Families, anglers and festival-goers want a folding camping chair with arms and a drink holder. It is carried from the car to a pitch, opened in seconds and left out in dew, rain and sun. It stands on grass, sand and gravel. It is sold on price in supermarkets and outdoor shops, so it must be cheap to make in large numbers and still feel safe to a heavy adult.

One person opens and folds it by hand, without tools, and there must be no loose pieces to assemble or lose. Folded, it goes into a car boot beside other luggage, or under one arm. The arms must not hem in the thighs, and they must help the sitter to get up. The drink holder takes a standard can of 66 mm diameter and keeps it upright while people move about.

| Need | Target or limit |
|---|---|
| Yearly volume | 200,000 |
| Factory cost, packed | at most €8 |
| Sitter | 100 kg: 1,000 N on the seat |
| Proof load on the seat | 1,500 N, no lasting set |
| Hand on the front end of one arm | 200 N downward |
| Leaning back | 150 N rearward |
| Seat height at the corners | 350 to 460 mm |
| Seat width at its narrowest | at least 400 mm |
| Gap between the arms at their front ends | at least 500 mm |
| Folded frame | at most 900 mm long and 150 mm across |
| Mass | at most 3.5 kg |
| Hand force to open or fold | at most 50 N |
| Drink can | 66 mm diameter, standard |

# The design

**Getting a chair into 150 mm**

The folded size decides the layout. A chair with crosses on two sides only folds flat, but its other two sides stay as deep as the seat, about 400 mm against the 150 allowed. Poles that plug into hubs would pack smaller, but they are loose pieces. So I put a scissor cross on all four sides of a square. Each corner joint holds tubes of two neighbouring crosses at right angles, so all four have the same height and width and depth shrink together.

The seat needs at least 400 mm of width and a corner height near 400. I take 535 mm between a brace's end rivets and an open angle of 44°. That gives a span of 535 × cos 44° = 385 mm and a rise of 372 mm. With 17 mm from each end rivet to the ground or to the joint's top, and 3 mm for the ring and patch under it, the cloth lies at 409 mm. Folded, the braces stand at 86° and the upper joints have climbed 162 mm. The two front joints then meet and stop the travel.

The back hangs on two upright posts. Each is fixed in a rear foot, and the rear upper joint slides on it. The posts are 780 mm long, so they need no telescoping to stay under 900 mm.

**Where the arms come from**

Two more posts at the front could carry the arms, but they would stand only 431 mm apart, over the thighs. Instead the two front braces run on through the seat corners. Each bends from 44° to 58°, then level at 548 mm, and ends 376 mm from the middle. A cloth strap runs from each tip back to a collar on the post. The gap between the straps is about 600 mm at the front, and no separate arm frame is needed. Both bends lie in one plane, so the same piece turned round serves both sides.

**Sizing the tube**

With 1,000 N on the seat, each cross takes a quarter, or 125 N on each tube. If the feet slide freely, the bending at the crossing is 125 N × 192 mm = 24 Nm. A 16 × 1 mm tube has a section modulus of about 163 mm³ there, because the rivet hole goes through its sides, near the neutral axis. That gives 147 MPa.

The arm is harder on it. A hand at the tip works 187 mm outside the top rivet: 200 N × 187 mm = 37 Nm, or 229 MPa. S355 steel yields at 355. A 12 × 1 mm tube has 84 mm³ there and would reach about 445 MPa, so it fails. A 16 × 1 mm tube in 6060 aluminium, a common grade, yields at about 150 MPa and fails too. A larger one would work and save mass, but it costs more, and the mass limit doesn't ask for it: 6.5 m of steel tube at 0.37 kg/m is 2.4 kg. The €8 settles it, and steel it is, powder coated against rain.

**Corners that carry and slide**

The loaded cloth also ties the tops of the crosses together. For each cross the pull is 2 × 125 N × 385/372 = 259 N. At a seat corner two such pulls meet the 250 N of weight, which makes about 443 N in the cloth. That is too much for a hole with a sewn edge, so patches double the cloth at the corners and two plastic rings clamp it. Studs pass through both plies and are welded into the lower ring, and the rings close 0.2 mm tighter than the cloth is thick. The seat's rings simply lie on the upper joints, and body weight holds them down. The taut seat is also what stops the opening, so I need no latch.

Feet, sliders and front joints are PA6 mouldings, each with two 4 mm walls at right angles and one rivet through each of these. One foot serves all four corners, turned by quarters, and the front sockets stay empty. That costs a little nylon and saves a mould and any mix-up on the line. A 6 mm drain keeps water from standing in the sockets. The slider's bore is 16.8 mm on a coated post of 16.14 mm, which leaves 0.66 mm for grit and tilt.

In every cross one tube lies inside the walls and one outside. The two front joints must therefore differ, as the arm brace passes on different sides of the wall. On the right the slot cuts into the side wall, so a skirt and a hood stiffen that joint. The left one has a cross rib. Collars, rings and crossing spacers are polypropylene, which moulds cheaply and welds to itself. The tube caps are LDPE, soft enough for their ribs to fold in the bore.

**Making 200,000**

Tubes are sawn and drilled in jigs, and only the two arm braces are bent, at one radius of 40 mm. The mouldings have draft on their deep faces, and those with cross holes need side cores. The cover is 0.5 mm coated polyester, die-cut in stacks and sewn flat, with tape round the edges of seat, back and arms. Rivets, washers, tape, thread and the net for the can are bought. The frame rivets are semi-tubular: their hollow tails roll over without crushing the tube. The crossing rivets are set tight on their spacers, whose friction is to keep the bundle shut; polypropylene creeps, so the grip left after heat must be tested, and a strap added if it's too weak. The end rivets have 0.25 mm of play on each side of the brace.

**Putting it together**

The outer braces are riveted to feet and upper joints first, while the riveter can still reach the tails. Spacers and inner braces follow, then the crossing rivets and the inner end rivets. The cover is sewn complete before the stiff rings are welded in. Each post gets its collar, its arm strap and its cap, goes down through the seat's eyelet and up into its pocket, and is riveted there. With the arm tips capped and the frame half shut, the posts slide through the rear joints into the feet while the front rings and arm pockets go over the arm braces. Four blind rivets finish it.

**Check against the brief**

- Volume: not shown. No process is special, but a year takes 800,000 feet and 4 million frame rivets; mould cavities, riveters and sewing places must still be worked out.
- Cost: not costed; that must be done before release, changes included. Steel tube, the shared foot and arm brace, the missing latch and the riveted-on cover serve it.
- 1,000 N on the seat: to be tested. The 147 MPa leaves out side bending from the offset joints; I estimate 205 MPa with it, and up to about 305 if the feet grip and the cloth is new and taut. The cloth at the rings needs a pull test.
- 1,500 N without lasting set: missed. Each end rivet stands in one wall, 10.25 mm from its brace's axis, and is twisted. I expect the front joints to tilt by more than 10°, much of it play, and their rivet seats to bed in, slightly even at 1,000 N. Before release each of these rivets must get a second wall, to hold it at both ends, at more cost; an inner brace's must go in after the neighbouring outer rivet is set, as it would hide that rivet's tail. The braces need a stronger tube too, still to be sized within the mass limit: 1.5 × 305 = 458 MPa is past yield.
- 200 N on an arm: missed. At one tip it acts 147 mm outside the feet, which makes 29 Nm, and the empty chair's weight holds only 28 N × 229 mm = 6 Nm against it, so the chair tips. New places for tips and feet have still to be worked out, with 500 mm kept between the arms and 150 mm across the folded frame. The arm brace reaches 229 MPa at its top rivet; the joint needs proof, and so do the crosses, which carry the sitter at the same time.
- 150 N leaning back: to be tested. Half the load at a post's top gives 75 N × 378 mm = 28 Nm at the slider, against 59 Nm at yield, but the cloth also pulls the posts inward. I expect yielding from about 200 N at shoulder height.
- Seat height: met, 409 mm against 350 to 460.
- Seat width: met as drawn, 456 mm of cloth at the waist, but only just at the front corners, where the arm braces come through about 403 mm apart against 400. Sewing tolerance or a thicker tube can eat those 3 mm, so the spacing must be worked out again.
- Gap between the arms: met as drawn, about 600 mm; it narrows to 378 mm beside the back. With the tips further in, the 500 mm and the room for the can's ring must be checked again.
- Folded frame: met as drawn, about 811 mm long with the cloth ends, against 900, and 123 mm across the front joints, or about 136 mm over the arms' cloth ends. The rest of the slack cloth lies round that. The wider feet, second walls and new tube must still be checked against the 150 mm.
- Mass: met as drawn, 2.9 kg against 3.5; to be checked again with the stronger tube and second walls.
- Hand force: to be tested; I estimate about 10 N. The opening must be timed too, and gaps that trap fingers found and guarded.
- Can: size met, 76 mm clear for 66 and a bag 80 mm deep. Upright isn't shown: the can may lean about 9° in there, and trials with full cans must settle how much tighter the ring has to be.
- Dew, rain and sun: not shown. The tubes are coated, but UV-stabilised grades of plastic and cloth have still to be chosen, and rust at the rivets tested.
- Grass, sand and gravel: not shown. Each foot puts 250 N on a pad 47 mm square, which may sink; the new feet's area must be worked out for soft ground.

Three weaknesses remain. An elbow in the middle of a strap pulls the arm brace sideways, where the rivet hole does weaken it; I expect yielding from 100 to 130 N. The braces' new tube must also bear a rising sitter's 200 N there. The feet cover only 458 mm, well inside the arms, so about 40 N on one arm tip tips the empty chair. It can also throw a sitter who rises on one arm, so before release the arm tips must come in and the feet go out, far enough for 200 N on one tip. And the cover can't be taken off to wash. None of the changes called for above is in the model yet: it still has one wall at each end rivet, the 16 × 1 mm tube in the braces, and the arm tips and feet in their old places.

design.py (build123d, millimetres) builds the pieces and their assembly, and ends with product, the parts list, where each made piece names the folder of its shop programs. Its other words: bodies: what moves as one, the first standing still; joins: how the copies of a body hold; joints: a tree, each at 0 in the pose drawn; stops: copies that meet at the end of a range; loops: pins that close a linkage; order: each copy with the way it comes from, and how far; show: about six seconds of the product at work; set: formed after fitting; slings: cloth or cord fast to two bodies; bends: pressed aside as the other moves; carries: the load of its use; yearly: how many are made in a year; spec: the ratings, loads, sizes and flows of such a product. Part 1 of 2:

FILE: design.py
"""Quad-fold camping armchair: four riveted crosses of steel tube, moulded corner joints and a sewn cover."""
from itertools import pairwise
from math import copysign, cos, radians, sin, sqrt, tan

from build123d import *


STEEL, NYLON, PP, PE = "structural steel S355", "PA6", "PP", "LDPE"  # grades

# Frame
TUBE, TUBE_WALL = 16, 1
BRACE_PITCH, BRACE_TAIL = 535, 8.5  # between the end holes, and past them
OPEN, FOLDED = 44, 86  # a brace's angle to the floor
ARM_RISE, ARM_BEND_R = 58, 40  # the arm brace's angle above the seat; both its bends
KNEE_X, ARM_Z = 229, 548
POCKET_RIVET_X, POCKET_RIVET_Z = 360, 710  # hold the pockets on the arm tips and on the posts
POST_LENGTH = 780
RIVET_D, RIVET_HOLE, RIVET_HEAD_D, RIVET_HEAD_H = 5, 5.3, 9.5, 2.1  # DIN 6791 semi-tubular; the hole leaves room for the coat
RIVET_BORE, ROLL_D, ROLL_H = 3.5, 7.5, 1  # its hollow tail, as rolled over
WASHER_D, WASHER_BORE, WASHER_T = 10, 5.3, 1  # ISO 7089 M5
POCKET_WASHER_D, POCKET_WASHER_BORE, POCKET_WASHER_T = 9, 4.3, 0.8  # ISO 7089 M4
BLIND_D, BLIND_HOLE, BLIND_HEAD_D, BLIND_HEAD_H, BULB_D, BULB_H = 4, 4.2, 8, 1.3, 5.5, 3  # ISO 15979 blind rivet as set
CAP_HEAD, CAP_R, CAP_PLUG, CAP_CORE, CAP_WALL = 3, 2, 11, 11.6, 1.2  # ribbed plug for 16 x 1 tube
RIBS, RIB_T, RIB_PITCH, RIB_GRIP = 3, 0.8, 3, 0.8  # the ribs are RIB_GRIP wider than the bore, and fold back in it
SPACER_D, SADDLE = 13, 2
PLAY = 0.25  # along an end rivet, beside a brace

# Corner joints
DRAFT = 0.6
PAD, PAD_BACK, PAD_REACH, ROOT_R, PAD_R = 3.5, 13.5, 33.5, 1, 1.5
WALL, WALL_IN, WALL_H, WALL_REACH, WALL_R = 4, 3, 27, 32, 8  # the walls stand WALL_IN inside the socket's axis
PIVOT, PIVOT_Z = 23, 17  # a rivet's place from the socket's axis and from the pad's face
SOCKET_D, SOCKET_BORE, SOCKET_HOLE_Z = 23, 16.3, 15  # socket for 16 mm tube
DRAIN_D = 6  # in the socket's floor
SLEEVE_H, SLEEVE_BORE = 32, 16.8  # slides on 16 mm tube
PLATE_BACK, PLATE_SIDE, PASSAGE, NOTCH = 20, 16, 40, 9.5
SKIRT_H, GUSSET, KNEE_RIB = 11, (15, 13), (26, 21)  # frame the right connector's slot, clear of riveter and brace
HEEL, CREST_R = 8, 5  # a connector's front wall runs on under the grommet's outer end
HEEL_RIB, PLATE_CUT = (11.5, 15), 24  # the left connector's cross rib (place, height) and its plate's cut corner
HOOD_ROOM, HOOD_W, HOOD_DEPTH = 6.5, 19, 9  # the hood round the washer of the right arm brace's rivet
STOP_D, STOP_H, STOP_FLANGE, STOP_HOLE_Z = 32, 12, 2.5, 5  # the collar that carries an arm's eyelet
STOP_FLAT = 12.5  # from the post's axis: the collar's flange is cut back over its rivet, for the riveter's nose

# Grommets, eyelets and cup ring: studs pass through the cloth and are welded ultrasonically into the back half
COLLAR, FLANGE, FLANGE_R, RING_PLAY, BACK_H = 1.5, 2, 1.2, 0.1, 2.5  # collars and back halves
STUD_D, STUD_LEAD, SQUEEZE = 3, 0.5, 0.2  # the halves close SQUEEZE tighter than the cloth is thick
STUD_MELT = 0.3  # shear joint: the back half's holes are so much smaller than the studs, and melt in welding
EYELET_BORE, EYELET_D, EYELET_STUDS = 17, 36, (14.7, 8)  # the studs' radius and count
GROMMET_X, GROMMET_SLOT, GROMMET_SIZE = 205.5, 26, (60, 42, 5)  # the slot's outer end bears on the open arm brace
GROMMET_STUDS = (10, 31, 6, 2)  # pitches and counts, along and across
RIM_W, RIM_H, BOSS_X, BOSS_D, DIMPLE_D = 2, 1, 25.5, 6, 3  # the grommet's raised edge, and the ring at each end
CUP_BORE, CUP_D, CUP_NECK, CUP_STUDS = 76, 94, 6, (44.2, 12)  # takes a 66 mm drink can
CUP_X, CUP_Y = 311, -112
BAG_H, BAG_SEAM = 80, 4  # the net hangs round, without its wrinkles
MESH_COLUMNS, MESH_HOLE = 32, 4.6

# Cover: 600D coated polyester. Wrinkles are left out
CLOTH, BINDING, THREAD = 0.5, 8, 1  # thickness; width of the tape on each face; width of a row of stitches
SEAM, TURN_R, RELIEF = 15, 1, 2  # the back's allowance, its fold onto the seat, and the height of its notches
CLOTH_ROOM = 500  # more than any panel reaches from its origin
SEAT_X, SEAT_FRONT, SEAT_REAR, SEAT_WAIST, SEAT_REAR_R = 246, -256, 246, 228, 15
HOLLOW, SEAT_DIP = (30, 155), 15  # seat and back sag between these half widths
BACK_X, BACK_WAIST, BACK_FOOT, BACK_DIP, BACK_TILT = 237, 180, 231, 20, 5  # half widths; hollow; lean in degrees
BAND_H, POCKET_SEAM, SEAM_GAP, CROWN = 122, 181, 4, 5  # the top edge stands CROWN higher between the pockets
TACK = (7, 16)  # the bar tack at the mouth of a post pocket
WAIST_LEVEL = -272  # from the back's top edge
BACK_WRAP, POCKET_WRAP, TIP_WRAP = (25, 50), (35, 65), (30, 30)  # the angles at which cloth leaves a post or an arm tip
ARM_X, ARM_FRONT, ARM_REAR, ARM_INNER, ARM_OUTER, ARM_END_R = 395, -250, 245, 189, 242, 20
ARM_LEVEL, ARM_SAG, ARM_CREST = -165, (-20, 5), 160  # where the arm starts to rise, steepens, and levels out
POCKET_X, POCKET_W, POST_POCKET_X, POST_POCKET_H = 330, 52, 174, 110
PATCH_W, FRONT_PATCH_Y = 66, -175  # patches run out into the binding
FLAP_W, FLAP_H, FLAP_NECK, FLAP_TIP, FLAP_DROP = 62, 44, 10, 10, 65

# What follows from them
SPAN, RISE = BRACE_PITCH * cos(radians(OPEN)), BRACE_PITCH * sin(radians(OPEN))
TRAVEL = BRACE_PITCH * sin(radians(FOLDED)) - RISE
CORNER = SPAN / 2 + PIVOT
BRACE_OFF = WALL / 2 + PLAY + TUBE / 2  # a brace's axis from the middle of its wall
CROSS_GRIP = 2 * BRACE_OFF + TUBE  # set tight on the spacer, whose friction keeps the bundle shut
END_GRIP = TUBE + 2 * PLAY + WALL + WASHER_T
PLATE_REACH = PIVOT + BRACE_PITCH * cos(radians(FOLDED)) / 2  # the connectors meet when folded
SOCKET_SEAT = SOCKET_D / 2 - (SOCKET_HOLE_Z - BLIND_HEAD_D / 2 - PAD) * tan(radians(DRAFT))  # a blind rivet's head, from the tube's axis
POCKET_SEAT = TUBE / 2 + CLOTH + POCKET_WASHER_T
BULB_SEAT = sqrt((TUBE / 2 - TUBE_WALL) ** 2 - (BULB_D / 2) ** 2)
HUB_TOP = 2 * PIVOT_Z + RISE
GRIP = 2 * CLOTH - SQUEEZE  # between the halves of a grommet; each holds two plies
UNDER_CLOTH = BACK_H + CLOTH - SQUEEZE / 2  # a panel above what carries its grommet
SEAT_Z = HUB_TOP + UNDER_CLOTH
STOP_Z = round(SEAT_Z + CLOTH + FLANGE + TRAVEL + 1)  # just above the folded seat
ARM_REAR_Z = STOP_Z + STOP_H + UNDER_CLOTH
END_ROOM = TUBE / 2 + BINDING  # cloth past a tube's cap: to close over it, and for the seam
ARM_TIP_X = ARM_X - END_ROOM - CAP_HEAD
BAG_D = CUP_BORE + 2 * (COLLAR + RING_PLAY + CLOTH)
POST_TOP = PAD + POST_LENGTH
LEFT, RIGHT = -1, 1
TIP_Y = {side: WALL_IN - CORNER + side * BRACE_OFF for side in (LEFT, RIGHT)}
BRACE_HOLES = [0, BRACE_PITCH / 2, BRACE_PITCH]
POST_HOLES = [z - PAD for z in (SOCKET_HOLE_Z, STOP_Z + STOP_HOLE_Z, POCKET_RIVET_Z)]
KNEE_Z = (KNEE_X + SPAN / 2) * tan(radians(OPEN))
ARM_PATH = [(-BRACE_TAIL * cos(radians(OPEN)), -BRACE_TAIL * sin(radians(OPEN))), (KNEE_X + SPAN / 2, KNEE_Z),
            (KNEE_X + SPAN / 2 + (ARM_Z - PIVOT_Z - KNEE_Z) / tan(radians(ARM_RISE)), ARM_Z - PIVOT_Z),
            (ARM_TIP_X + SPAN / 2, ARM_Z - PIVOT_Z)]
BOTTOM = (Align.CENTER, Align.CENTER, Align.MIN)
TOP = (Align.CENTER, Align.CENTER, Align.MAX)


# ---- Tubes ----

def tube_section():
    Circle(TUBE / 2)
    Circle(TUBE / 2 - TUBE_WALL, mode=Mode.SUBTRACT)


def make_brace():
    with BuildPart() as brace:
        with BuildSketch(Plane.YZ.offset(-BRACE_TAIL)):
            tube_section()
        extrude(amount=BRACE_PITCH + 2 * BRACE_TAIL)
        with Locations([(x, 0) for x in BRACE_HOLES]):
            Cylinder(RIVET_HOLE / 2, 2 * TUBE, rotation=(90, 0, 0), mode=Mode.SUBTRACT)
    return brace.part


def make_arm_brace():
    with BuildPart() as brace:
        with BuildLine(Plane.XZ) as path:
            FilletPolyline(ARM_PATH, radius=ARM_BEND_R)
        with BuildSketch(Plane(path.line @ 0, x_dir=(0, 1, 0), z_dir=path.line % 0)):
            tube_section()
        sweep()
        with Locations(Rot(0, -OPEN, 0)), Locations([(x, 0) for x in BRACE_HOLES]):
            Cylinder(RIVET_HOLE / 2, 2 * TUBE, rotation=(90, 0, 0), mode=Mode.SUBTRACT)
        with Locations((POCKET_RIVET_X + SPAN / 2, 0, ARM_Z - PIVOT_Z)):
            Cylinder(BLIND_HOLE / 2, TUBE, align=TOP, mode=Mode.SUBTRACT)
    return brace.part


def make_post():
    with BuildPart() as post:
        with BuildSketch():
            tube_section()
        extrude(amount=POST_LENGTH)
        with Locations([(0, 0, z) for z in POST_HOLES]):
            Cylinder(BLIND_HOLE / 2, TUBE, rotation=(-90, 0, 0), align=BOTTOM, mode=Mode.SUBTRACT)
    return post.part


# ---- Mouldings ----

def pierced_walls(start):
    """Two walls at right angles on top of a pad, each with a rivet hole."""
    with BuildPart() as walls:
        with BuildSketch(Plane.XZ) as side:
            with Locations((start, PAD)):
                Trapezoid(WALL_REACH - start, WALL_H - PAD, 90 - DRAFT, align=Align.MIN)
            fillet(side.vertices().group_by(Axis.Y)[-1].sort_by(Axis.X)[-1], WALL_R)
        extrude(amount=-WALL_IN - WALL)
        with BuildSketch(Plane.YZ.offset(-WALL)):
            with Locations((WALL_IN, PAD)):
                Trapezoid(WALL, WALL_H - PAD, 90 - DRAFT, align=(Align.CENTER, Align.MIN))
        extrude(amount=WALL_REACH + 2 * WALL, mode=Mode.INTERSECT)
        with Locations((PIVOT, WALL_IN, PIVOT_Z)):
            Cylinder(RIVET_HOLE / 2, 2 * WALL, rotation=(90, 0, 0), mode=Mode.SUBTRACT)
        mirror(about=Plane((0, 0, 0), z_dir=(1, -1, 0)))
    return walls.part


def pad_face(joint):
    return joint.faces().filter_by(Plane.XY).filter_by_position(Axis.Z, PAD - 0.1, PAD + 0.1).sort_by(SortBy.AREA)[-1]


def corner_joint(height):
    """Pad, walls and a solid boss: the common body of foot and slider."""
    with BuildPart() as joint:
        with BuildSketch(Plane.XY.offset(PAD)):
            add(outline([(-PAD_BACK, -PAD_BACK, 12), (PAD_REACH, -PAD_BACK, 10), (PAD_REACH, PAD_REACH, 22), (-PAD_BACK, PAD_REACH, 10)]))
        extrude(amount=-PAD, taper=2)
        fillet(joint.edges().group_by(Axis.Z)[0], PAD_R)
        with Locations((0, 0, PAD)):
            Cone(SOCKET_D / 2, SOCKET_D / 2 - (height - PAD) * tan(radians(DRAFT)), height - PAD, rotation=(0, 0, 225), align=BOTTOM)
        add(pierced_walls(SOCKET_BORE / 2))
        fillet(pad_face(joint).inner_wires().edges(), ROOT_R)
    return joint.part


def make_foot():
    with BuildPart() as foot:
        add(corner_joint(WALL_H))
        with BuildSketch(Plane.XY.offset(PAD)):
            Circle(SOCKET_BORE / 2)
        extrude(amount=WALL_H, taper=-DRAFT, mode=Mode.SUBTRACT)
        Cylinder(DRAIN_D / 2, PAD, align=BOTTOM, mode=Mode.SUBTRACT)
        with Locations([Location((0, 0, SOCKET_HOLE_Z), turn) for turn in ((90, 0, 0), (0, -90, 0))]):
            Cylinder(BLIND_HOLE / 2, SOCKET_D, align=BOTTOM, mode=Mode.SUBTRACT)
    return foot.part


def make_slider():
    with BuildPart() as slider:
        add(corner_joint(SLEEVE_H))
        with BuildSketch(Plane.XY.offset(PAD)):
            Circle(SLEEVE_BORE / 2)
        extrude(amount=SLEEVE_H, taper=-DRAFT, both=True, mode=Mode.SUBTRACT)
    return slider.part


def brace_notch():
    """Where the right arm brace crosses its connector's side wall."""
    with BuildPart() as notch:
        with BuildSketch(Plane.YZ.offset(WALL_IN)):
            with Locations((WALL_IN + BRACE_OFF, PAD - 0.7)):
                Ellipse(TUBE / 2 + PLAY - 0.05, NOTCH)
        extrude(amount=WALL / 2 + 0.5, both=True)
    return notch.part


def skirt():
    """Closes the right connector's two walls to a frame, with a gusset against the side wall."""
    near, inner, rear = WALL_IN - WALL / 2, PLATE_REACH - 0.5, PAD_REACH - 0.5
    corners = [(near, near, 0.5), (inner, near, 5.5), (inner, rear, 5.5), (near, rear, 0.5)]
    room = [(near + WALL, near + WALL, 0.5), (inner - WALL, near + WALL, 1.5), (inner - WALL, rear - WALL, 1.5), (near + WALL, rear - WALL, 1.5)]
    top = SKIRT_H + GUSSET[1]
    with BuildPart() as frame:
        extrude(Pos(0, 0, PAD) * outline(corners), top - PAD, taper=DRAFT)
        extrude(Pos(0, 0, PAD) * outline(room), top - PAD, taper=-DRAFT, mode=Mode.SUBTRACT)
        with BuildSketch(Plane.XZ):
            add(outline([(near + WALL - 1, top + 1, 0.1), (near + WALL + GUSSET[0], SKIRT_H, 8), (2 * inner, SKIRT_H, 1), (2 * inner, top + 1, 1)]))
        extrude(amount=-PAD_REACH, mode=Mode.SUBTRACT)
        with Locations((0, 0, SKIRT_H)):
            Box(inner, rear - WALL - 1, top, align=Align.MIN, mode=Mode.SUBTRACT)
    return frame.part


def rib(root, crest, height, radius=0):
    """A drafted wall along x on a connector's plate; root and crest are each (from, to)."""
    with BuildPart() as wall:
        with BuildSketch(Plane.XZ) as side:
            Polygon((root[0], PAD), (root[1], PAD), (crest[1], height), (crest[0], height), align=None)
            if radius:
                fillet(side.vertices().group_by(Axis.Y)[-1], radius)
        extrude(amount=WALL / 2, both=True)
        with BuildSketch(Plane.YZ):
            with Locations((0, PAD)):
                Trapezoid(WALL, WALL_H - PAD, 90 - DRAFT, align=(Align.CENTER, Align.MIN))
        extrude(amount=PLATE_REACH, both=True, mode=Mode.INTERSECT)
    return wall.part


def hood_room():
    """The recess under the hood, open to the front for washer and riveter."""
    with BuildPart() as room:
        with BuildSketch(Plane.XZ.offset(WALL / 2 - WALL_IN)):
            with Locations((PIVOT + HOOD_ROOM, PAD)):
                RectangleRounded(HOOD_W, PIVOT_Z + HOOD_ROOM - PAD, 2, align=(Align.MAX, Align.MIN))
        extrude(amount=PLATE_REACH, taper=-1)
    return room.part


def hood():
    """Stiffens the front wall where the right arm brace's rivet pulls on it."""
    with BuildPart() as block:
        with BuildSketch(Plane.XY.offset(PAD)):
            with Locations((PIVOT + HOOD_ROOM + WALL, WALL_IN)):
                RectangleRounded(HOOD_W + 2 * WALL, HOOD_DEPTH + WALL / 2, 1, align=Align.MAX)
        extrude(amount=WALL_H - PAD, taper=DRAFT)
    return block.part


def make_connector(side):
    """Ribbed seat plate with two walls, and a slot in which the arm brace swings."""
    slot_y = WALL_IN + side * BRACE_OFF
    front, inner = min(slot_y - PLATE_SIDE, -PAD_BACK), PLATE_REACH - 0.5
    corner = [(PLATE_REACH, PAD_REACH - PLATE_CUT, 6), (PLATE_REACH - PLATE_CUT, PAD_REACH, 6)] if side == LEFT else [(PLATE_REACH, PAD_REACH, 6)]
    with BuildPart() as connector:
        with BuildSketch(Plane.XY.offset(PAD)):
            add(outline([(-PLATE_BACK, front, 10), (PLATE_REACH, front, 6), *corner, (-PLATE_BACK, PAD_REACH, 10)]))
        extrude(amount=-PAD, taper=2)
        fillet(connector.edges().group_by(Axis.Z)[0], PAD_R)  # the loaded seat is drawn over this edge
        add(pierced_walls(WALL_IN - WALL / 2))
        if side == LEFT:
            roots = pad_face(connector).inner_wires().edges().filter_by(lambda edge: edge.length > 2 * WALL).sort_by(SortBy.LENGTH)
            fillet(roots[:2], ROOT_R)  # clear of the slot
            add(Pos(-HEEL_RIB[0]) * Rot(0, 0, 90) * rib((front + WALL, WALL_IN), (0, WALL_IN - 0.5), HEEL_RIB[1]))
        else:
            add([skirt(), hood(), Pos(inner - WALL / 2) * Rot(0, 0, 90) * rib((WALL_IN, KNEE_RIB[0]), (WALL_IN + 0.5, WALL_IN + WALL / 2), KNEE_RIB[1])])
            add([brace_notch(), hood_room()], mode=Mode.SUBTRACT)
        add(Pos(0, WALL_IN) * rib((0.5 - PLATE_BACK, inner), (-HEEL, inner - (WALL_H - PAD) * tan(radians(DRAFT))), WALL_H, CREST_R))
        with Locations((PIVOT, WALL_IN, PIVOT_Z)):
            Cylinder(RIVET_HOLE / 2, 2 * WALL, rotation=(90, 0, 0), mode=Mode.SUBTRACT)
        with BuildSketch(Plane.XY.offset(PAD)):
            with Locations((PIVOT + TUBE / 2 + 0.5, slot_y)):
                SlotOverall(PASSAGE, TUBE + 2 * PLAY, align=(Align.MAX, Align.CENTER))
        extrude(amount=-PAD, taper=-1, mode=Mode.SUBTRACT)
        if side == LEFT:
            mirror(about=Plane((0, 0, 0), z_dir=(1, -1, 0)), mode=Mode.REPLACE)
    return connector.part


def make_stop_collar():
    with BuildPart() as collar:
        with BuildSketch(Plane.XY.offset(STOP_H - STOP_FLANGE)):
            Circle(STOP_D / 2)
            with Locations((0, STOP_FLAT)):
                Rectangle(STOP_D, STOP_D, align=(Align.CENTER, Align.MIN), mode=Mode.SUBTRACT)
        extrude(amount=STOP_FLANGE, taper=2)
        with BuildSketch(Plane.XY.offset(STOP_H - STOP_FLANGE)):
            Circle(SOCKET_D / 2)
        extrude(amount=STOP_FLANGE - STOP_H, taper=DRAFT)
        with BuildSketch(Plane.XY.offset(STOP_H - STOP_FLANGE)):
            Circle(SOCKET_BORE / 2)
        extrude(amount=STOP_H, taper=-DRAFT, both=True, mode=Mode.SUBTRACT)
        with Locations((0, 0, STOP_HOLE_Z)):
            Cylinder(BLIND_HOLE / 2, SOCKET_D, rotation=(-90, 0, 0), align=BOTTOM, mode=Mode.SUBTRACT)
    return collar.part


def make_spacer():
    """Its saddle sits on the outer brace; the inner one rubs on its flat face."""
    with BuildPart() as spacer:
        with BuildSketch(Plane.XY.offset(-WALL / 2 - PLAY)):
            Circle(SPACER_D / 2)
            Circle(WASHER_BORE / 2, mode=Mode.SUBTRACT)
        extrude(amount=WALL + PLAY + SADDLE, taper=DRAFT)
        with Locations((0, 0, BRACE_OFF + PLAY / 2)):
            Cylinder(TUBE / 2 + PLAY / 2, 2 * SPACER_D, rotation=(0, 90, 0), mode=Mode.SUBTRACT)
    return spacer.part


def make_cap():
    with BuildPart() as cap:
        Cylinder(TUBE / 2, CAP_HEAD, align=BOTTOM)
        fillet(cap.edges().sort_by(Axis.Z)[-1], CAP_R)
        Cylinder(CAP_CORE / 2, CAP_PLUG, align=TOP)
        with Locations([(0, 0, -RIB_PITCH * n) for n in range(1, RIBS + 1)]):
            Cylinder(TUBE / 2 - TUBE_WALL + RIB_GRIP / 2, RIB_T, align=TOP)
        with BuildSketch(Plane.XY.offset(-CAP_PLUG)):
            Circle(CAP_CORE / 2 - CAP_WALL)
        extrude(amount=CAP_PLUG + CAP_HEAD / 2, taper=1, mode=Mode.SUBTRACT)
    return cap.part


def opening(d, slot=0):
    """A round opening, or an oblong one whose centres are slot apart."""
    with BuildSketch() as shape:
        if slot:
            SlotCenterToCenter(slot, d)
        else:
            Circle(d / 2)
    return shape.sketch


EYELET_SPOTS, CUP_SPOTS = PolarLocations(*EYELET_STUDS).locations, PolarLocations(*CUP_STUDS).locations
GROMMET_SPOTS = GridLocations(*GROMMET_STUDS).locations


def ring_front(rim, bore, slot, spots, neck=GRIP + BACK_H):
    """Upper half of a grommet: its flange presses the cloth at z = 0; collar and studs go down through it."""
    shank = GRIP + BACK_H - STUD_LEAD
    with BuildPart() as front:
        extrude(rim, FLANGE, taper=1)
        if not slot:
            fillet(front.edges().group_by(Axis.Z)[-1], FLANGE_R)
        extrude(opening(bore + 2 * COLLAR, slot), -neck, taper=DRAFT)
        with Locations(spots):
            Cylinder(STUD_D / 2, shank, align=TOP)
            with Locations((0, 0, -shank)):
                Cone(STUD_D / 2 - STUD_LEAD, STUD_D / 2, STUD_LEAD, align=TOP)
        extrude(opening(bore, slot), FLANGE, taper=-10, mode=Mode.SUBTRACT)
        extrude(opening(bore, slot), -neck, taper=-1, mode=Mode.SUBTRACT)
    return front.part


def ring_back(rim, hole, spots):
    """Lower half of a grommet: it presses the cloth at z = 0."""
    with BuildPart() as back:
        extrude(rim, -BACK_H, taper=1)
        extrude(hole, -BACK_H, taper=-1, mode=Mode.SUBTRACT)
        with Locations(spots):
            Hole((STUD_D - STUD_MELT) / 2)
    return back.part


def collar_hole(bore, slot=0):
    return opening(bore + 2 * (COLLAR + RING_PLAY), slot)


def cloth_holes(bore, spots, slot=0):
    """What is punched for a grommet's collar and studs."""
    with BuildSketch() as holes:
        add(collar_hole(bore, slot))
        with Locations(spots):
            Circle(STUD_D / 2)
    return holes.sketch


EYELET_HOLES, CUP_HOLES = cloth_holes(EYELET_BORE, EYELET_SPOTS), cloth_holes(CUP_BORE, CUP_SPOTS)
GROMMET_HOLES = cloth_holes(EYELET_BORE, GROMMET_SPOTS, GROMMET_SLOT)

def make_eyelet():
    return ring_front(opening(EYELET_D), EYELET_BORE, 0, EYELET_SPOTS)


def make_eyelet_back():
    return ring_back(opening(EYELET_D), collar_hole(EYELET_BORE), EYELET_SPOTS)


def make_grommet():
    plate = RectangleRounded(*GROMMET_SIZE)
    with BuildPart() as grommet:
        add(ring_front(plate, EYELET_BORE, GROMMET_SLOT, GROMMET_SPOTS))
        edge = Face(grommet.faces().sort_by(Axis.Z)[-1].outer_wire())
        with BuildSketch(Plane.XY.offset(FLANGE)):
            add(edge)
            offset(amount=-RIM_W, mode=Mode.SUBTRACT)
            with GridLocations(2 * BOSS_X, 0, 2, 1):
                Circle(BOSS_D / 2)
                Circle(DIMPLE_D / 2, mode=Mode.SUBTRACT)
        extrude(amount=RIM_H)
    return grommet.part

def make_grommet_back():
    return ring_back(RectangleRounded(*GROMMET_SIZE), collar_hole(EYELET_BORE, GROMMET_SLOT), GROMMET_SPOTS)


def make_cup_ring():
    return ring_front(opening(CUP_D), CUP_BORE, 0, CUP_SPOTS, CUP_NECK)


def make_cup_ring_back():
    """The net hangs between it and the ring's collar."""
    return ring_back(opening(CUP_D), opening(BAG_D + 2 * RING_PLAY), CUP_SPOTS)


# ---- Cloth. A panel is its outline (in XY) and the way it drapes (in XZ), both as corners (u, v, radius) ----

def rounded(corners, shift=0, close=False):
    """The line through rounded corners, shifted to its left."""
    points = [Vector(u, v) for u, v, _ in corners]
    ways = [(b - a).normalized() for a, b in pairwise(points + points[:close])]
    turns = list(pairwise(ways[-1:] + ways if close else ways[:1] + ways + ways[-1:]))
    moved = [p + Vector(0, 0, shift).cross(a + b) / (1 + a.dot(b)) for p, (a, b) in zip(points, turns)]
    radii = [r - shift * copysign(1, a.cross(b).Z) for (*_, r), (a, b) in zip(corners, turns)]
    with BuildLine() as line:
        FilletPolyline(moved, radius=radii if close else radii[1:-1], close=close)
    return line.wire()


def outline(corners, inset=0):
    """The face inside corners that run anticlockwise."""
    return Face(rounded(corners, inset, close=True))


def both_sides(right):
    return [(-u, v, r) for u, v, r in reversed(right) if u] + right


def flipped(drape):
    return [(u, -v, r) for u, v, r in drape]


def layer(drape, shape=None, low=0, high=CLOTH, under=None):
    """What lies between two heights over a drape (from a second drape, if under is given), cut to a shape."""
    lower, upper = rounded(under or drape, low), rounded(drape, high)
    with BuildPart() as cloth:
        with BuildSketch(Plane.XZ):
            with BuildLine():
                add([lower, upper])
                Line(lower @ 0, upper @ 0)
                Line(lower @ 1, upper @ 1)
            make_face()
        extrude(amount=CLOTH_ROOM, both=True)
        if shape:
            extrude(shape, CLOTH_ROOM, both=True, mode=Mode.INTERSECT)
    return cloth.part


def padded(drape, corners, high, pockets, pad):
    """A panel with its second plies and its filled pockets, grown by pad all round."""
    with BuildPart() as stack:
        add([layer(drape, None, -CLOTH - pad, high + pad), *pockets(CLOTH + pad)])
        extrude(outline(corners, -pad), CLOTH_ROOM, both=True, mode=Mode.INTERSECT)
    return stack.part


def binding(drape, corners, high=CLOTH, pockets=lambda grow: []):
    """Tape folded over the edge of a panel, its patches and pockets."""
    with BuildPart() as tape:
        add(padded(drape, corners, high, pockets, CLOTH))
        extrude(outline(corners, BINDING), CLOTH_ROOM, both=True, mode=Mode.SUBTRACT)
        add(padded(drape, corners, high, pockets, 0), mode=Mode.SUBTRACT)
    return tape.part


def over_tube(u, lift, before, after, radii):
    """Corners of cloth that rises at one angle, goes round a tube at (u, lift) and falls at another."""
    a, b = radians(before), radians(after)
    reach = TUBE / 2 / cos((a + b) / 2)
    top_u, top_v = u + reach * sin((b - a) / 2), lift + reach * cos((b - a) / 2)
    return [(top_u - top_v / tan(a), 0, radii[0]), (top_u, top_v, TUBE / 2), (top_u + top_v / tan(b), 0, radii[1])]


SEAT_DRAPE = both_sides([(HOLLOW[0], -SEAT_DIP, 100), (HOLLOW[1], 0, 100), (SEAT_X + 5, 0, 0)])
SEAT_EDGE = [(SEAT_X, SEAT_FRONT, 10), (SEAT_X, -190, 30), (SEAT_WAIST, -130, 150), (SEAT_WAIST, 60, 300), (SEAT_X, 160, 200), (SEAT_X, SEAT_REAR, SEAT_REAR_R)]
SEAT_SHAPE = both_sides(SEAT_EDGE)

BACK_MIDDLE = [(HOLLOW[0], -BACK_DIP, 75), (HOLLOW[1], 0, 75)]
FOOT_DRAPE = both_sides(BACK_MIDDLE + [(BACK_X + 5, 0, 0)])
BACK_DRAPE = both_sides(BACK_MIDDLE + over_tube(CORNER, 0, *BACK_WRAP, (15, 4)) + FOOT_DRAPE[-1:])
BACK_TOP = [(BACK_X, 0, 12), (CORNER - TUBE, 0, 25), (POCKET_SEAM, CROWN, 25)]
BACK_SIDE = [(BACK_FOOT, -450, 12), (BACK_FOOT, -384, 12), (BACK_WAIST, -325, 110), (BACK_WAIST, -220, 90), (BACK_X, -150, 50)]
BACK_SHAPE = both_sides(BACK_SIDE + BACK_TOP)
BAND_SHAPE = both_sides([(BACK_X, -BAND_H, 1)] + BACK_TOP)
POST_POCKET_SHAPE = [(POST_POCKET_X, -POST_POCKET_H, 3), (BACK_X, -POST_POCKET_H, 3), *BACK_TOP, (POST_POCKET_X, CROWN, 1)]
BACK_PLACE = Pos(0, CORNER, POST_TOP + CAP_HEAD) * Rot(90 - BACK_TILT, 0, 0) * Pos(0, END_ROOM)
SEAT_PLACE = BACK_PLACE.inverse() * Pos(0, 0, SEAT_Z)  # the seat, as the back sees it
POST_PLACE = BACK_PLACE.inverse() * Pos(CORNER, CORNER) * Rot(90, 0, 0)  # the right post likewise, along y

TIP_HUMP = over_tube(0, 0, *TIP_WRAP, (15, 15))
POCKET_DRAPE = [(-POCKET_W / 2 - 5, 0, 0), *flipped(TIP_HUMP), (POCKET_W / 2 + 5, 0, 0)]
ARM_EDGE = [(ARM_FRONT, 301, 15), (70, ARM_INNER, 250), (ARM_REAR, ARM_INNER, ARM_END_R), (ARM_REAR, ARM_OUTER, ARM_END_R), (205, ARM_OUTER, 60), (-166, ARM_X, 25), (ARM_FRONT, ARM_X, 12)]
ARM_PLACE = Pos(0, 0, ARM_Z) * Rot(0, 0, 90)
ARM_SLOPE = Vector(ARM_SAG[0] - ARM_LEVEL, 0, ARM_SAG[1]).normalized()
CUP_PLANE = Plane(Vector(ARM_LEVEL, CUP_X) + ARM_SLOPE * (CUP_Y - ARM_LEVEL), ARM_SLOPE, ARM_SLOPE.cross(Vector(0, 1, 0)))

FLAP_PLACE = Pos(0, SEAT_FRONT + BINDING + 2) * Rot(0, 0, -90)  # where the flaps turn down
FLAP_DRAPE = [(-3 * FLAP_H, 0, 0), (0, 0, 1.5), (FLAP_H * cos(radians(FLAP_DROP)), -FLAP_H * sin(radians(FLAP_DROP)), 0)]


def arm_drape(side, hump=TIP_HUMP):
    rear = ARM_REAR_Z - ARM_Z
    return [(ARM_FRONT - 5, 0, 0), *[(TIP_Y[side] + u, v, r) for u, v, r in hump], (ARM_LEVEL, 0, 100), (*ARM_SAG, 400), (ARM_CREST, rear, 150), (ARM_REAR + 5, rear, 0)]


def handed(corners, side):
    return corners if side == LEFT else flipped(corners)[::-1]


def pocket_shape(u=0, end=ARM_X):
    return [(u - POCKET_W / 2, POCKET_X, 3), (u + POCKET_W / 2, POCKET_X, 3), (u + POCKET_W / 2, end, 12), (u - POCKET_W / 2, end, 12)]


def make_seat():
    with BuildSketch() as shape:
        add(outline(SEAT_SHAPE))
        for side in (LEFT, RIGHT):
            add(Pos(side * GROMMET_X, TIP_Y[side]) * GROMMET_HOLES, mode=Mode.SUBTRACT)
            add(Pos(side * CORNER, CORNER) * EYELET_HOLES, mode=Mode.SUBTRACT)
    return layer(SEAT_DRAPE, shape.sketch)


def down_to_seat(bulged, plain):
    """The back bulges over the posts above its waist only, and ends just short of the seat."""
    with BuildPart() as shoulders:
        with Locations([(side * (POST_POCKET_X + CLOTH_ROOM / 4), WAIST_LEVEL) for side in (LEFT, RIGHT)]):
            Box(CLOTH_ROOM / 2, CLOTH_ROOM, CLOTH_ROOM, align=(Align.CENTER, Align.MIN, Align.CENTER))
    with BuildPart() as back:
        add([bulged & shoulders.part, plain - shoulders.part])
        add(SEAT_PLACE * layer(SEAT_DRAPE, None, -80, CLOTH + RELIEF), mode=Mode.SUBTRACT)
    return back.part


def allowance(on_back, on_seat):
    """The back's foot along one straight of both drapes, turned rearward onto the seat."""
    seat = Plane(SEAT_PLACE * Plane.XZ.location * Plane(on_seat @ 0, z_dir=(on_seat % 0).rotate(Axis.Z, 90)).location)
    ends = (on_back @ 0 + on_back % 0, on_back @ 1 - on_back % 1)
    start, end = (Axis((max(-BACK_FOOT, min(p.X, BACK_FOOT)), 0, p.Y), (0, 1, 0)).intersect(seat) for p in ends)
    fold = Plane((start + end) / 2, seat.z_dir.cross(end - start), seat.z_dir)
    up = fold.to_local_coords(fold.origin + Vector(0, 2 * RELIEF, 0))
    with BuildSketch() as shape:
        RectangleRounded(2 * SEAM, (end - start).length, 1)
    return fold * layer([(up.X, up.Z, 0), (0, 0, TURN_R), (2 * SEAM, 0, 0)], shape.sketch)


def make_back():
    """Its foot has a notched allowance, which is twin-stitched to the seat."""
    straights = [rounded(drape, CLOTH).order_edges().filter_by(GeomType.LINE) for drape in (FOOT_DRAPE, SEAT_DRAPE)]
    tabs = [allowance(*pair) for pair in zip(*straights)]
    with BuildPart() as back:
        add(down_to_seat(*(layer(drape, outline(BACK_SHAPE)) for drape in (BACK_DRAPE, FOOT_DRAPE))))
        add(tabs)
    return back.part


def make_top_band():
    """Doubles the front of the back, from edge to edge."""
    return layer(BACK_DRAPE, outline(BAND_SHAPE), CLOTH, 2 * CLOTH)


def post_sleeve(grow):
    """The room in the right post's pocket, grown all round: it follows the post, and runs out flat on the back."""
    section = Pos(0, 3 * TUBE) * outline(flipped(over_tube(0, 3 * TUBE, *POCKET_WRAP, (1, 1))), -grow)
    with BuildPart() as room:
        extrude(POST_PLACE * Pos(0, POST_TOP) * (Plane.XZ * section), BAND_H + SEAM, both=True)
        split(bisect_by=Plane.XY, keep=Keep.BOTTOM)
        with Locations((CORNER, 0, -grow)):
            Box(4 * POCKET_W, CLOTH_ROOM, grow + CLOTH / 2, align=BOTTOM)
        flange = room.faces().filter_by(Plane.XY).sort_by(Axis.Z)[0]
        fillet(flange.inner_wires().edges().sort_by(SortBy.LENGTH)[-2:], 2 - grow)
    return room.part


def make_post_pocket(side):
    with BuildPart() as pocket:
        add(post_sleeve(CLOTH))
        add(post_sleeve(0), mode=Mode.SUBTRACT)
        extrude(outline(POST_POCKET_SHAPE), 2 * TUBE, both=True, mode=Mode.INTERSECT)
        with Locations(POST_PLACE * Pos(0, POCKET_RIVET_Z)):
            Cylinder(BLIND_HOLE / 2, TUBE, align=TOP, mode=Mode.SUBTRACT)
        if side == LEFT:
            mirror(about=Plane.YZ, mode=Mode.REPLACE)
    return pocket.part


def make_armrest(side):
    with BuildSketch() as shape:
        add(outline(handed(ARM_EDGE, side)))
        add(Pos(CORNER, -side * CORNER) * EYELET_HOLES, mode=Mode.SUBTRACT)
    with BuildPart() as arm:
        add(layer(arm_drape(side), shape.sketch))
        if side == LEFT:
            extrude(CUP_PLANE * CUP_HOLES, FLANGE, both=True, mode=Mode.SUBTRACT)
    return arm.part


def make_arm_pocket():
    with BuildSketch() as shape:
        add(outline(pocket_shape()))
        with Locations((0, POCKET_RIVET_X)):
            Circle(BLIND_HOLE / 2, mode=Mode.SUBTRACT)
    return layer(POCKET_DRAPE, shape.sketch, -CLOTH, 0)


def make_front_patch(side):
    """Doubles the seat under a grommet, out into the side binding; its free end hangs down as the corner flap."""
    fold, half = FLAP_PLACE.position.Y, FLAP_W / 2
    with BuildSketch() as shape:
        with Locations((side * (GROMMET_X + half), FRONT_PATCH_Y)):
            Rectangle(2 * FLAP_W, FRONT_PATCH_Y - fold - 2, align=(Align.CENTER, Align.MAX))
        add(outline(SEAT_SHAPE), mode=Mode.INTERSECT)
        with Locations((side * GROMMET_X, fold)):
            Rectangle(FLAP_W, 2 * FLAP_H)
        add(Pos(side * GROMMET_X, TIP_Y[side]) * GROMMET_HOLES, mode=Mode.SUBTRACT)
    with BuildPart() as patch:
        add(layer(FLAP_DRAPE, FLAP_PLACE.inverse() * shape.sketch))
        with BuildSketch(Pos(0, side * GROMMET_X) * Rot(0, FLAP_DROP, 0)):
            Polygon((FLAP_NECK, half), (FLAP_H, FLAP_TIP / 2), (FLAP_H, FLAP_W), align=None)
            mirror(about=Plane.XZ)
        extrude(amount=2 * CLOTH, both=True, mode=Mode.SUBTRACT)
    return patch.part


def eyelet_patch(corners):
    with BuildPart() as patch:
        with BuildSketch():
            add(Pos(-CORNER, -CORNER) * outline(corners))
            add(EYELET_HOLES, mode=Mode.SUBTRACT)
        extrude(amount=CLOTH)
    return patch.part


def make_rear_patch():
    x, y = SEAT_X - PATCH_W, SEAT_REAR - PATCH_W
    return eyelet_patch([(x, y, 10), (SEAT_X, y, 1), (SEAT_X, SEAT_REAR, SEAT_REAR_R), (x, SEAT_REAR, 1)])


def make_arm_patch():
    y = ARM_REAR - PATCH_W
    return eyelet_patch([(ARM_INNER, y, 1), (ARM_OUTER, y, 1), (ARM_OUTER, ARM_REAR, ARM_END_R), (ARM_INNER, ARM_REAR, ARM_END_R)])


# ---- Bought: net, tape, thread and fasteners ----

MESH_STEP = 180 / MESH_COLUMNS  # degrees round the bag from one row of diamonds to the next
MESH_PITCH = radians(MESH_STEP) * BAG_D / 2


def make_cup_bag():
    """A rectangle of net with one side seam; its rim is turned out under the armrest."""
    rows = int((BAG_H - CUP_NECK - BAG_SEAM) / MESH_PITCH) - 1
    with BuildPart() as bag:
        Cylinder(BAG_D / 2, BAG_H, align=TOP)
        Cylinder(CUP_D / 2, CLOTH, align=TOP)
        Hole(BAG_D / 2 - CLOTH)
        with Locations(CUP_SPOTS):
            Hole(STUD_D / 2)
        with Locations([Rot(0, 0, i * MESH_STEP) * Pos(BAG_D / 2, 0, BAG_SEAM + j * MESH_PITCH - BAG_H)
                        for j in range(1, rows + 1) for i in range(1, 2 * MESH_COLUMNS) if (i + j) % 2]):
            Box(4, MESH_HOLE, MESH_HOLE, rotation=(45, 0, 0), mode=Mode.SUBTRACT)
    return bag.part


def make_cup_base():
    """A disc of net, turned up into the bag's lower seam."""
    radius = BAG_D / 2 - CLOTH
    spots = [Vector(i, j) * MESH_PITCH for i in range(-9, 10) for j in range(-9, 10) if (i + j) % 2]
    with BuildPart() as base:
        Cylinder(radius, BAG_SEAM, align=BOTTOM)
        with Locations((0, 0, CLOTH)):
            Cylinder(radius - CLOTH, BAG_SEAM, align=BOTTOM, mode=Mode.SUBTRACT)
        with Locations([spot for spot in spots if spot.length < radius - MESH_HOLE]):
            Box(MESH_HOLE, MESH_HOLE, 4, rotation=(0, 0, 45), mode=Mode.SUBTRACT)
    return base.part


def make_seat_binding():
    return binding(SEAT_DRAPE, SEAT_SHAPE)


def stitching():
    """Twin rows of thread: across, through band and back alone, below the post pockets; down, with a bar tack, through the pockets too."""
    with BuildSketch() as rows:
        for gap in (0, SEAM_GAP):
            with Locations((0, SEAM_GAP + gap - BAND_H)):
                Rectangle(2 * BACK_X - BINDING, THREAD)
            with Locations([(side * (POCKET_SEAM - gap), 0) for side in (LEFT, RIGHT)]):
                Rectangle(THREAD, POST_POCKET_H, align=(Align.CENTER, Align.MAX))
        with Locations([(side * (POCKET_SEAM - SEAM_GAP / 2), -POST_POCKET_H) for side in (LEFT, RIGHT)]):
            Rectangle(*TACK, align=(Align.CENTER, Align.MIN))
    return layer(BACK_DRAPE, rows.sketch, 2 * CLOTH, 3 * CLOTH)


def post_pockets(grow):
    region = outline([(POST_POCKET_X, -POST_POCKET_H, 1), (BACK_X + 2, -POST_POCKET_H, 1), (BACK_X + 2, 2 * CROWN, 1), (POST_POCKET_X, 2 * CROWN, 1)])
    with BuildPart() as right:
        add(post_sleeve(grow))
        extrude(region, 2 * TUBE, both=True, mode=Mode.INTERSECT)
        add(layer(BACK_DRAPE, region, 0, CLOTH, FOOT_DRAPE))
    return [right.part, right.part.mirror(Plane.YZ)]


def make_back_binding():
    with BuildPart() as tape:
        add(down_to_seat(binding(BACK_DRAPE, BACK_SHAPE, 2 * CLOTH, post_pockets), binding(FOOT_DRAPE, BACK_SHAPE, 2 * CLOTH)))
        add(stitching())
    return tape.part


def make_arm_binding(side):
    drape, region = arm_drape(side), outline(handed(pocket_shape(TIP_Y[side], ARM_X + 20), side))
    return binding(drape, handed(ARM_EDGE, side), CLOTH, lambda grow: [layer(drape, region, -grow, CLOTH / 2, arm_drape(side, flipped(TIP_HUMP)))])


def make_rivet(grip):
    """Semi-tubular, as set: its tail is rolled over to the grip, so that the tube isn't crushed."""
    with BuildPart() as rivet:
        with BuildSketch(Plane.XZ):
            with BuildLine():
                TangentArc((0, RIVET_HEAD_H), (RIVET_HEAD_D / 2, 0), tangent=(1, 0))
                Polyline((RIVET_HEAD_D / 2, 0), (RIVET_D / 2, 0), (RIVET_D / 2, -grip), (ROLL_D / 2, -grip))
                ThreePointArc((ROLL_D / 2, -grip), ((ROLL_D + RIVET_BORE) / 4, -grip - ROLL_H), (RIVET_BORE / 2, -grip))
                Polyline((RIVET_BORE / 2, -grip), (RIVET_BORE / 2, ROLL_H - grip), (0, 2 * ROLL_H - grip), (0, RIVET_HEAD_H))
            make_face()
        revolve(axis=Axis.Z)
    return rivet.part


def make_washer(d, bore, thickness):
    with BuildPart() as washer:
        Cylinder(d / 2, thickness, align=BOTTOM)
        Hole(bore / 2)
    return washer.part


def make_blind_rivet(seat):
    """As set through one wall of a tube, with its head at seat from the tube's axis."""
    grip = seat - BULB_SEAT
    with BuildPart() as rivet:
        Cylinder(BLIND_HEAD_D / 2, BLIND_HEAD_H, align=BOTTOM)
        fillet(rivet.edges().sort_by(Axis.Z)[-1], 1)
        Cylinder(BLIND_D / 2, grip, align=TOP)
        with Locations((0, 0, -grip)):
            Cone(BLIND_D / 2, BULB_D / 2, BULB_H, align=TOP)
    return rivet.part


# ---- Places. Corners and sides count anticlockwise from the front left corner; side k runs from corner k to the next ----

CORNERS = ["front left", "front right", "rear right", "rear left"]
SIDES = ["front", "right", "rear", "left"]
INNER, OUTER = 1, -1


def corner_place(k, upper=False):
    foot = Rot(0, 0, 90 * k) * Pos(-CORNER, -CORNER)
    return foot * Plane((0, 0, HUB_TOP), x_dir=(0, 1, 0), z_dir=(0, 0, -1)).location if upper else foot


def pivot_place(k, lane, up):
    """A hole of the inner or outer brace of side k, at 0 (foot), 0.5 (crossing) or 1 (top): in the walls' plane, with z toward the brace."""
    return Rot(0, 0, 90 * k) * Pos(lane * SPAN * (up - 0.5), WALL_IN - CORNER, PIVOT_Z + up * RISE) * Rot(-90 * lane, 0, 0)


def brace_place(k, lane):
    return Rot(0, 0, 90 * k) * Pos(-lane * SPAN / 2, WALL_IN - CORNER + lane * BRACE_OFF, PIVOT_Z) * Rot(0, 0, 90 - 90 * lane)


BRACES = [(k, lane) for k in range(4) for lane in (INNER, OUTER)]
ENDS = [(k, lane, up) for up in (0, 1) for k, lane in BRACES]
EYELETS = [Pos(side * CORNER, CORNER, z) for z in (SEAT_Z, ARM_REAR_Z) for side in (LEFT, RIGHT)]
GROMMETS = [Pos(side * GROMMET_X, TIP_Y[side], SEAT_Z) for side in (LEFT, RIGHT)]
POCKET_RIVETS = [*[Pos(side * POCKET_RIVET_X, TIP_Y[side], ARM_Z - POCKET_SEAT) * Rot(180, 0, 0) for side in (LEFT, RIGHT)],
                 *[Pos(side * CORNER, CORNER + POCKET_SEAT, POCKET_RIVET_Z) * Rot(-90, 0, 0) for side in (LEFT, RIGHT)]]
CUP = ARM_PLACE * CUP_PLANE.location

if __name__ == "__main__":
    brace, arm_brace, post, foot, slider = make_brace(), make_arm_brace(), make_post(), make_foot(), make_slider()
    cross_rivet, end_rivet = make_rivet(CROSS_GRIP), make_rivet(END_GRIP)
    post_rivet, stop_rivet, pocket_rivet = make_blind_rivet(SOCKET_SEAT), make_blind_rivet(SOCKET_D / 2), make_blind_rivet(POCKET_SEAT)
    washer, pocket_washer = make_washer(WASHER_D, WASHER_BORE, WASHER_T), make_washer(POCKET_WASHER_D, POCKET_WASHER_BORE, POCKET_WASHER_T)
    spacer, cap, stop_collar = make_spacer(), make_cap(), make_stop_collar()
    arm_pocket, rear_patch, arm_patch = make_arm_pocket(), make_rear_patch(), make_arm_patch()
    eyelet, eyelet_back, grommet, grommet_back = make_eyelet(), make_eyelet_back(), make_grommet(), make_grommet_back()
    on_cloth, under_cloth, under_patch = Pos(0, 0, GRIP / 2), Pos(0, 0, -CLOTH), Pos(0, 0, -GRIP / 2)
    assembly = Compound(children=[
        *[corner_place(k) * foot for k in range(4)],  # Foot

        *[Pos(side * CORNER, CORNER, PAD) * post for side in (LEFT, RIGHT)],  # Post
        *[corner_place(k, upper=True) * slider for k in (3, 2)],  # Slider
        corner_place(0, upper=True) * make_connector(LEFT),  # Left connector-1
        corner_place(1, upper=True) * make_connector(RIGHT),  # Right connector-1
        *[brace_place(0, lane) * arm_brace for lane in (OUTER, INNER)],  # Arm brace
        *[brace_place(k, lane) * Rot(0, -OPEN, 0) * brace for k, lane in BRACES[2:]],  # Brace
        *[pivot_place(k, OUTER, 0.5) * Rot(0, 0, -OPEN) * spacer for k in range(4)],  # Spacer

        *[pivot_place(k, OUTER, 0.5) * Pos(0, 0, CROSS_GRIP / 2) * cross_rivet for k in range(4)],  # Cross rivet
        *[pivot_place(*end) * Pos(0, 0, CROSS_GRIP / 2 + PLAY) * end_rivet for end in ENDS],  # End rivet
        *[pivot_place(*end) * Pos(0, 0, -WALL / 2 - WASHER_T) * washer for end in ENDS],  # Washer
        *[Pos(side * CORNER, CORNER, STOP_Z) * stop_collar for side in (LEFT, RIGHT)],  # Stop collar
        *[Pos(side * CORNER, CORNER + SOCKET_D / 2, STOP_Z + STOP_HOLE_Z) * Rot(-90, 0, 0) * stop_rivet for side in (LEFT, RIGHT)],  # Stop rivet
        *[Pos(side * CORNER, CORNER + SOCKET_SEAT, SOCKET_HOLE_Z) * Rot(-90, 0, 0) * post_rivet for side in (LEFT, RIGHT)],  # Post rivet
        *[place * pocket_rivet for place in POCKET_RIVETS],  # Pocket rivet
        *[place * Pos(0, 0, -POCKET_WASHER_T) * pocket_washer for place in POCKET_RIVETS],  # Pocket washer
        *[Pos(side * CORNER, CORNER, POST_TOP) * cap for side in (LEFT, RIGHT)],  # Cap
        *[Pos(side * ARM_TIP_X, TIP_Y[side], ARM_Z) * Rot(0, 90 * side, 0) * cap for side in (LEFT, RIGHT)],  # Cap
        Pos(0, 0, SEAT_Z) * make_seat(),  # Seat-1
        Pos(0, 0, SEAT_Z) * make_seat_binding(),  # Seat binding-1
        BACK_PLACE * make_back(),  # Back-1
        BACK_PLACE * make_top_band(),  # Top band-1
        BACK_PLACE * make_post_pocket(LEFT),  # Left post pocket-1
        BACK_PLACE * make_post_pocket(RIGHT),  # Right post pocket-1
        BACK_PLACE * make_back_binding(),  # Back binding-1
        ARM_PLACE * make_armrest(LEFT),  # Cup armrest-1
        ARM_PLACE * make_armrest(RIGHT),  # Plain armrest-1
        ARM_PLACE * make_arm_binding(LEFT),  # Cup arm binding-1
        ARM_PLACE * make_arm_binding(RIGHT),  # Plain arm binding-1
        *[Pos(0, TIP_Y[side], ARM_Z) * Rot(0, 0, -90 * side) * arm_pocket for side in (LEFT, RIGHT)],  # Arm pocket
        Pos(0, 0, SEAT_Z - CLOTH) * FLAP_PLACE * make_front_patch(LEFT),  # Left front patch-1
        Pos(0, 0, SEAT_Z - CLOTH) * FLAP_PLACE * make_front_patch(RIGHT),  # Right front patch-1
        *[place * under_cloth * Rot(0, 0, turn) * rear_patch for place, turn in zip(EYELETS, (90, 0))],  # Rear patch
        *[place * turn * arm_patch for place, turn in zip(EYELETS[2:], (Rot(0, 180, 0), under_cloth))],  # Arm patch
        *[place * on_cloth * eyelet for place in EYELETS],  # Eyelet
        *[place * under_patch * eyelet_back for place in EYELETS],  # Eyelet back
        *[place * on_cloth * grommet for place in GROMMETS],  # Grommet
        *[place * under_patch * grommet_back for place in GROMMETS],  # Grommet back
        CUP * on_cloth * make_cup_ring(),  # Cup ring-1
        CUP * under_patch * make_cup_ring_back(),  # Cup ring back-1
        CUP * Rot(0, 0, 180) * make_cup_bag(),  # Cup bag-1
        CUP * Pos(0, 0, -BAG_H) * make_cup_base(),  # Cup base-1
    ])


def made(names, material, finish, **more):
    return {name: {"folder": name.lower().replace(" ", "_"), "material": material, "finish": finish, **more} for name in names}


def copies(name, numbers):
    return [f"{name}-{n}" for n in numbers]


def brace_body(k, lane):
    return f"{SIDES[k]} {'inner' if lane == INNER else 'outer'} brace"


def hub_body(k, lane, up):
    return f"{CORNERS[(k + ((lane == INNER) == bool(up))) % 4]} {'top' if up else 'foot'}"


def pin(k, lane, up):
    """Where a rivet is, and the axis about which its brace turns upright."""
    place = pivot_place(k, lane, up)
    return {"at": place.position, "axis": -Plane(place).z_dir}


def hinge(name, on, moves, where, turn):
    return {"name": name, "type": "hinge", "on": on, "moves": moves, **pin(*where), "range": sorted([0, turn])}


FOLD = FOLDED - OPEN
SEAT, BACK = ["Seat-1", "Seat binding-1"], ["Back-1", "Top band-1", "Back binding-1"]
CUP_ARM, PLAIN_ARM = ["Cup armrest-1", "Cup arm binding-1"], ["Plain armrest-1", "Plain arm binding-1"]
POST_POCKETS = ["Left post pocket-1", "Right post pocket-1"]
SEAT_PATCHES = ["Rear patch-1", "Rear patch-2", "Left front patch-1", "Right front patch-1"]
CUP_HOLDER = ["Cup ring-1", "Cup ring back-1", "Cup bag-1", "Cup base-1"]
# The limp cover and the cup holder belong to no rigid body, and are listed with the left upper joints
# Grommets and eyelets lie loose on their joints and stop collars, held down by the cloth; each is listed with what carries it
bodies = {
    **{f"rear {side} foot": [f"Foot-{5 - n}", f"{side.title()} post pocket-1",
                             *[f"{name}-{n}" for name in ("Post", "Cap", "Post rivet", "Stop collar", "Stop rivet", "Arm patch")],
                             *[f"{name}-{n + 2}" for name in ("Eyelet", "Eyelet back", "Pocket rivet", "Pocket washer")]]
       for n, side in ((1, "left"), (2, "right"))},
    "front left foot": ["Foot-1"],
    "front right foot": ["Foot-2"],
    "rear left top": ["Slider-1", "Eyelet-1", "Rear patch-1", "Eyelet back-1", *SEAT, *BACK],
    "rear right top": ["Slider-2", "Eyelet-2", "Rear patch-2", "Eyelet back-2"],
    "front left top": ["Left connector-1", "Grommet-1", "Left front patch-1", "Grommet back-1", *CUP_ARM, *PLAIN_ARM, *CUP_HOLDER],
    "front right top": ["Right connector-1", "Grommet-2", "Right front patch-1", "Grommet back-2"],
    "front outer brace": ["Arm brace-1", "Cap-3", "Arm pocket-1", "Pocket rivet-1", "Pocket washer-1"],
    "front inner brace": ["Arm brace-2", "Cap-4", "Arm pocket-2", "Pocket rivet-2", "Pocket washer-2"],
    **{brace_body(*brace): [f"Brace-{n}"] for n, brace in enumerate(BRACES[2:], 1)},
}
for n, end in enumerate(ENDS, 1):
    bodies[hub_body(*end)] += [f"End rivet-{n}", f"Washer-{n}"]
for k in range(4):
    bodies[brace_body(k, OUTER)] += [f"Cross rivet-{k + 1}", f"Spacer-{k + 1}"]

# Each cross in turn, from the foot at its end: its outer brace, the inner one, the next foot and the next upper joint
joints, loops = [], []
for k in (2, 1, 0, 3):
    outer, inner = brace_body(k, OUTER), brace_body(k, INNER)
    joints += [hinge("fold" if k == 2 else f"{SIDES[k]} outer", hub_body(k, OUTER, 0), outer, (k, OUTER, 0), FOLD),
               {**hinge(f"{SIDES[k]} cross", outer, inner, (k, INNER, 0.5), 2 * FOLD), "holds_by": [f"Spacer-{k + 1}", bodies[inner][0]]}]
    if k == 3:
        loops.append({"between": [inner, hub_body(k, INNER, 0)], **pin(k, INNER, 0)})
    else:
        joints.append(hinge(hub_body(k, INNER, 0), inner, hub_body(k, INNER, 0), (k, INNER, 0), -FOLD))
    if k in (0, 1):
        joints.append(hinge(hub_body(k, OUTER, 1), outer, hub_body(k, OUTER, 1), (k, OUTER, 1), -FOLD))
    else:
        joints.append({"name": f"{CORNERS[k]} slider", "type": "slide", "on": f"{CORNERS[k]} foot", "moves": f"{CORNERS[k]} top",
                       "at": corner_place(k, upper=True).position, "axis": [0, 0, 1], "range": [0, TRAVEL]})
        loops.append({"between": [outer, hub_body(k, OUTER, 1)], **pin(k, OUTER, 1)})
    loops.append({"between": [inner, hub_body(k, INNER, 1)], **pin(k, INNER, 1)})

UP, DOWN, FRONT, REAR = [0, 0, 1], [0, 0, -1], [0, -1, 0], [0, 1, 0]


def put(names, way, travel=30):
    return {"put": names, "from": way, "travel": travel}


def washer_way(k, lane, up):
    """Along its wall, but for the one under the right connector's hood."""
    return FRONT if (k, lane, up) == (0, INNER, 1) else DOWN if up else UP


def rivet_steps(lane):
    return [step for n, (k, which, up) in enumerate(ENDS, 1) if which == lane
            for step in (put([f"Washer-{n}"], washer_way(k, lane, up)), put([f"End rivet-{n}"], -pin(k, lane, up)["axis"]))]


def inward(k):
    return pin(k, OUTER, 0)["axis"]


def lengthwise(k):
    """The move that draws an inner brace right out of the frame, top end first."""
    return (pin(k, INNER, 1)["at"] - pin(k, INNER, 0)["at"]).normalized() * (BRACE_PITCH + 60)


def tube(k, lane):
    return bodies[brace_body(k, lane)][:1]


def ring_steps(name, numbers):
    return [put(copies(name, numbers), UP), put(copies(f"{name} back", numbers), DOWN)]


def arm_steps(kind, n):
    return [{"put": [f"{kind} armrest-1"]}, put([f"Arm pocket-{n}", f"Arm patch-{n}"], DOWN), {"put": [f"{kind} arm binding-1"], "in_place": "wound"}]


cup_axis = Plane(CUP).z_dir
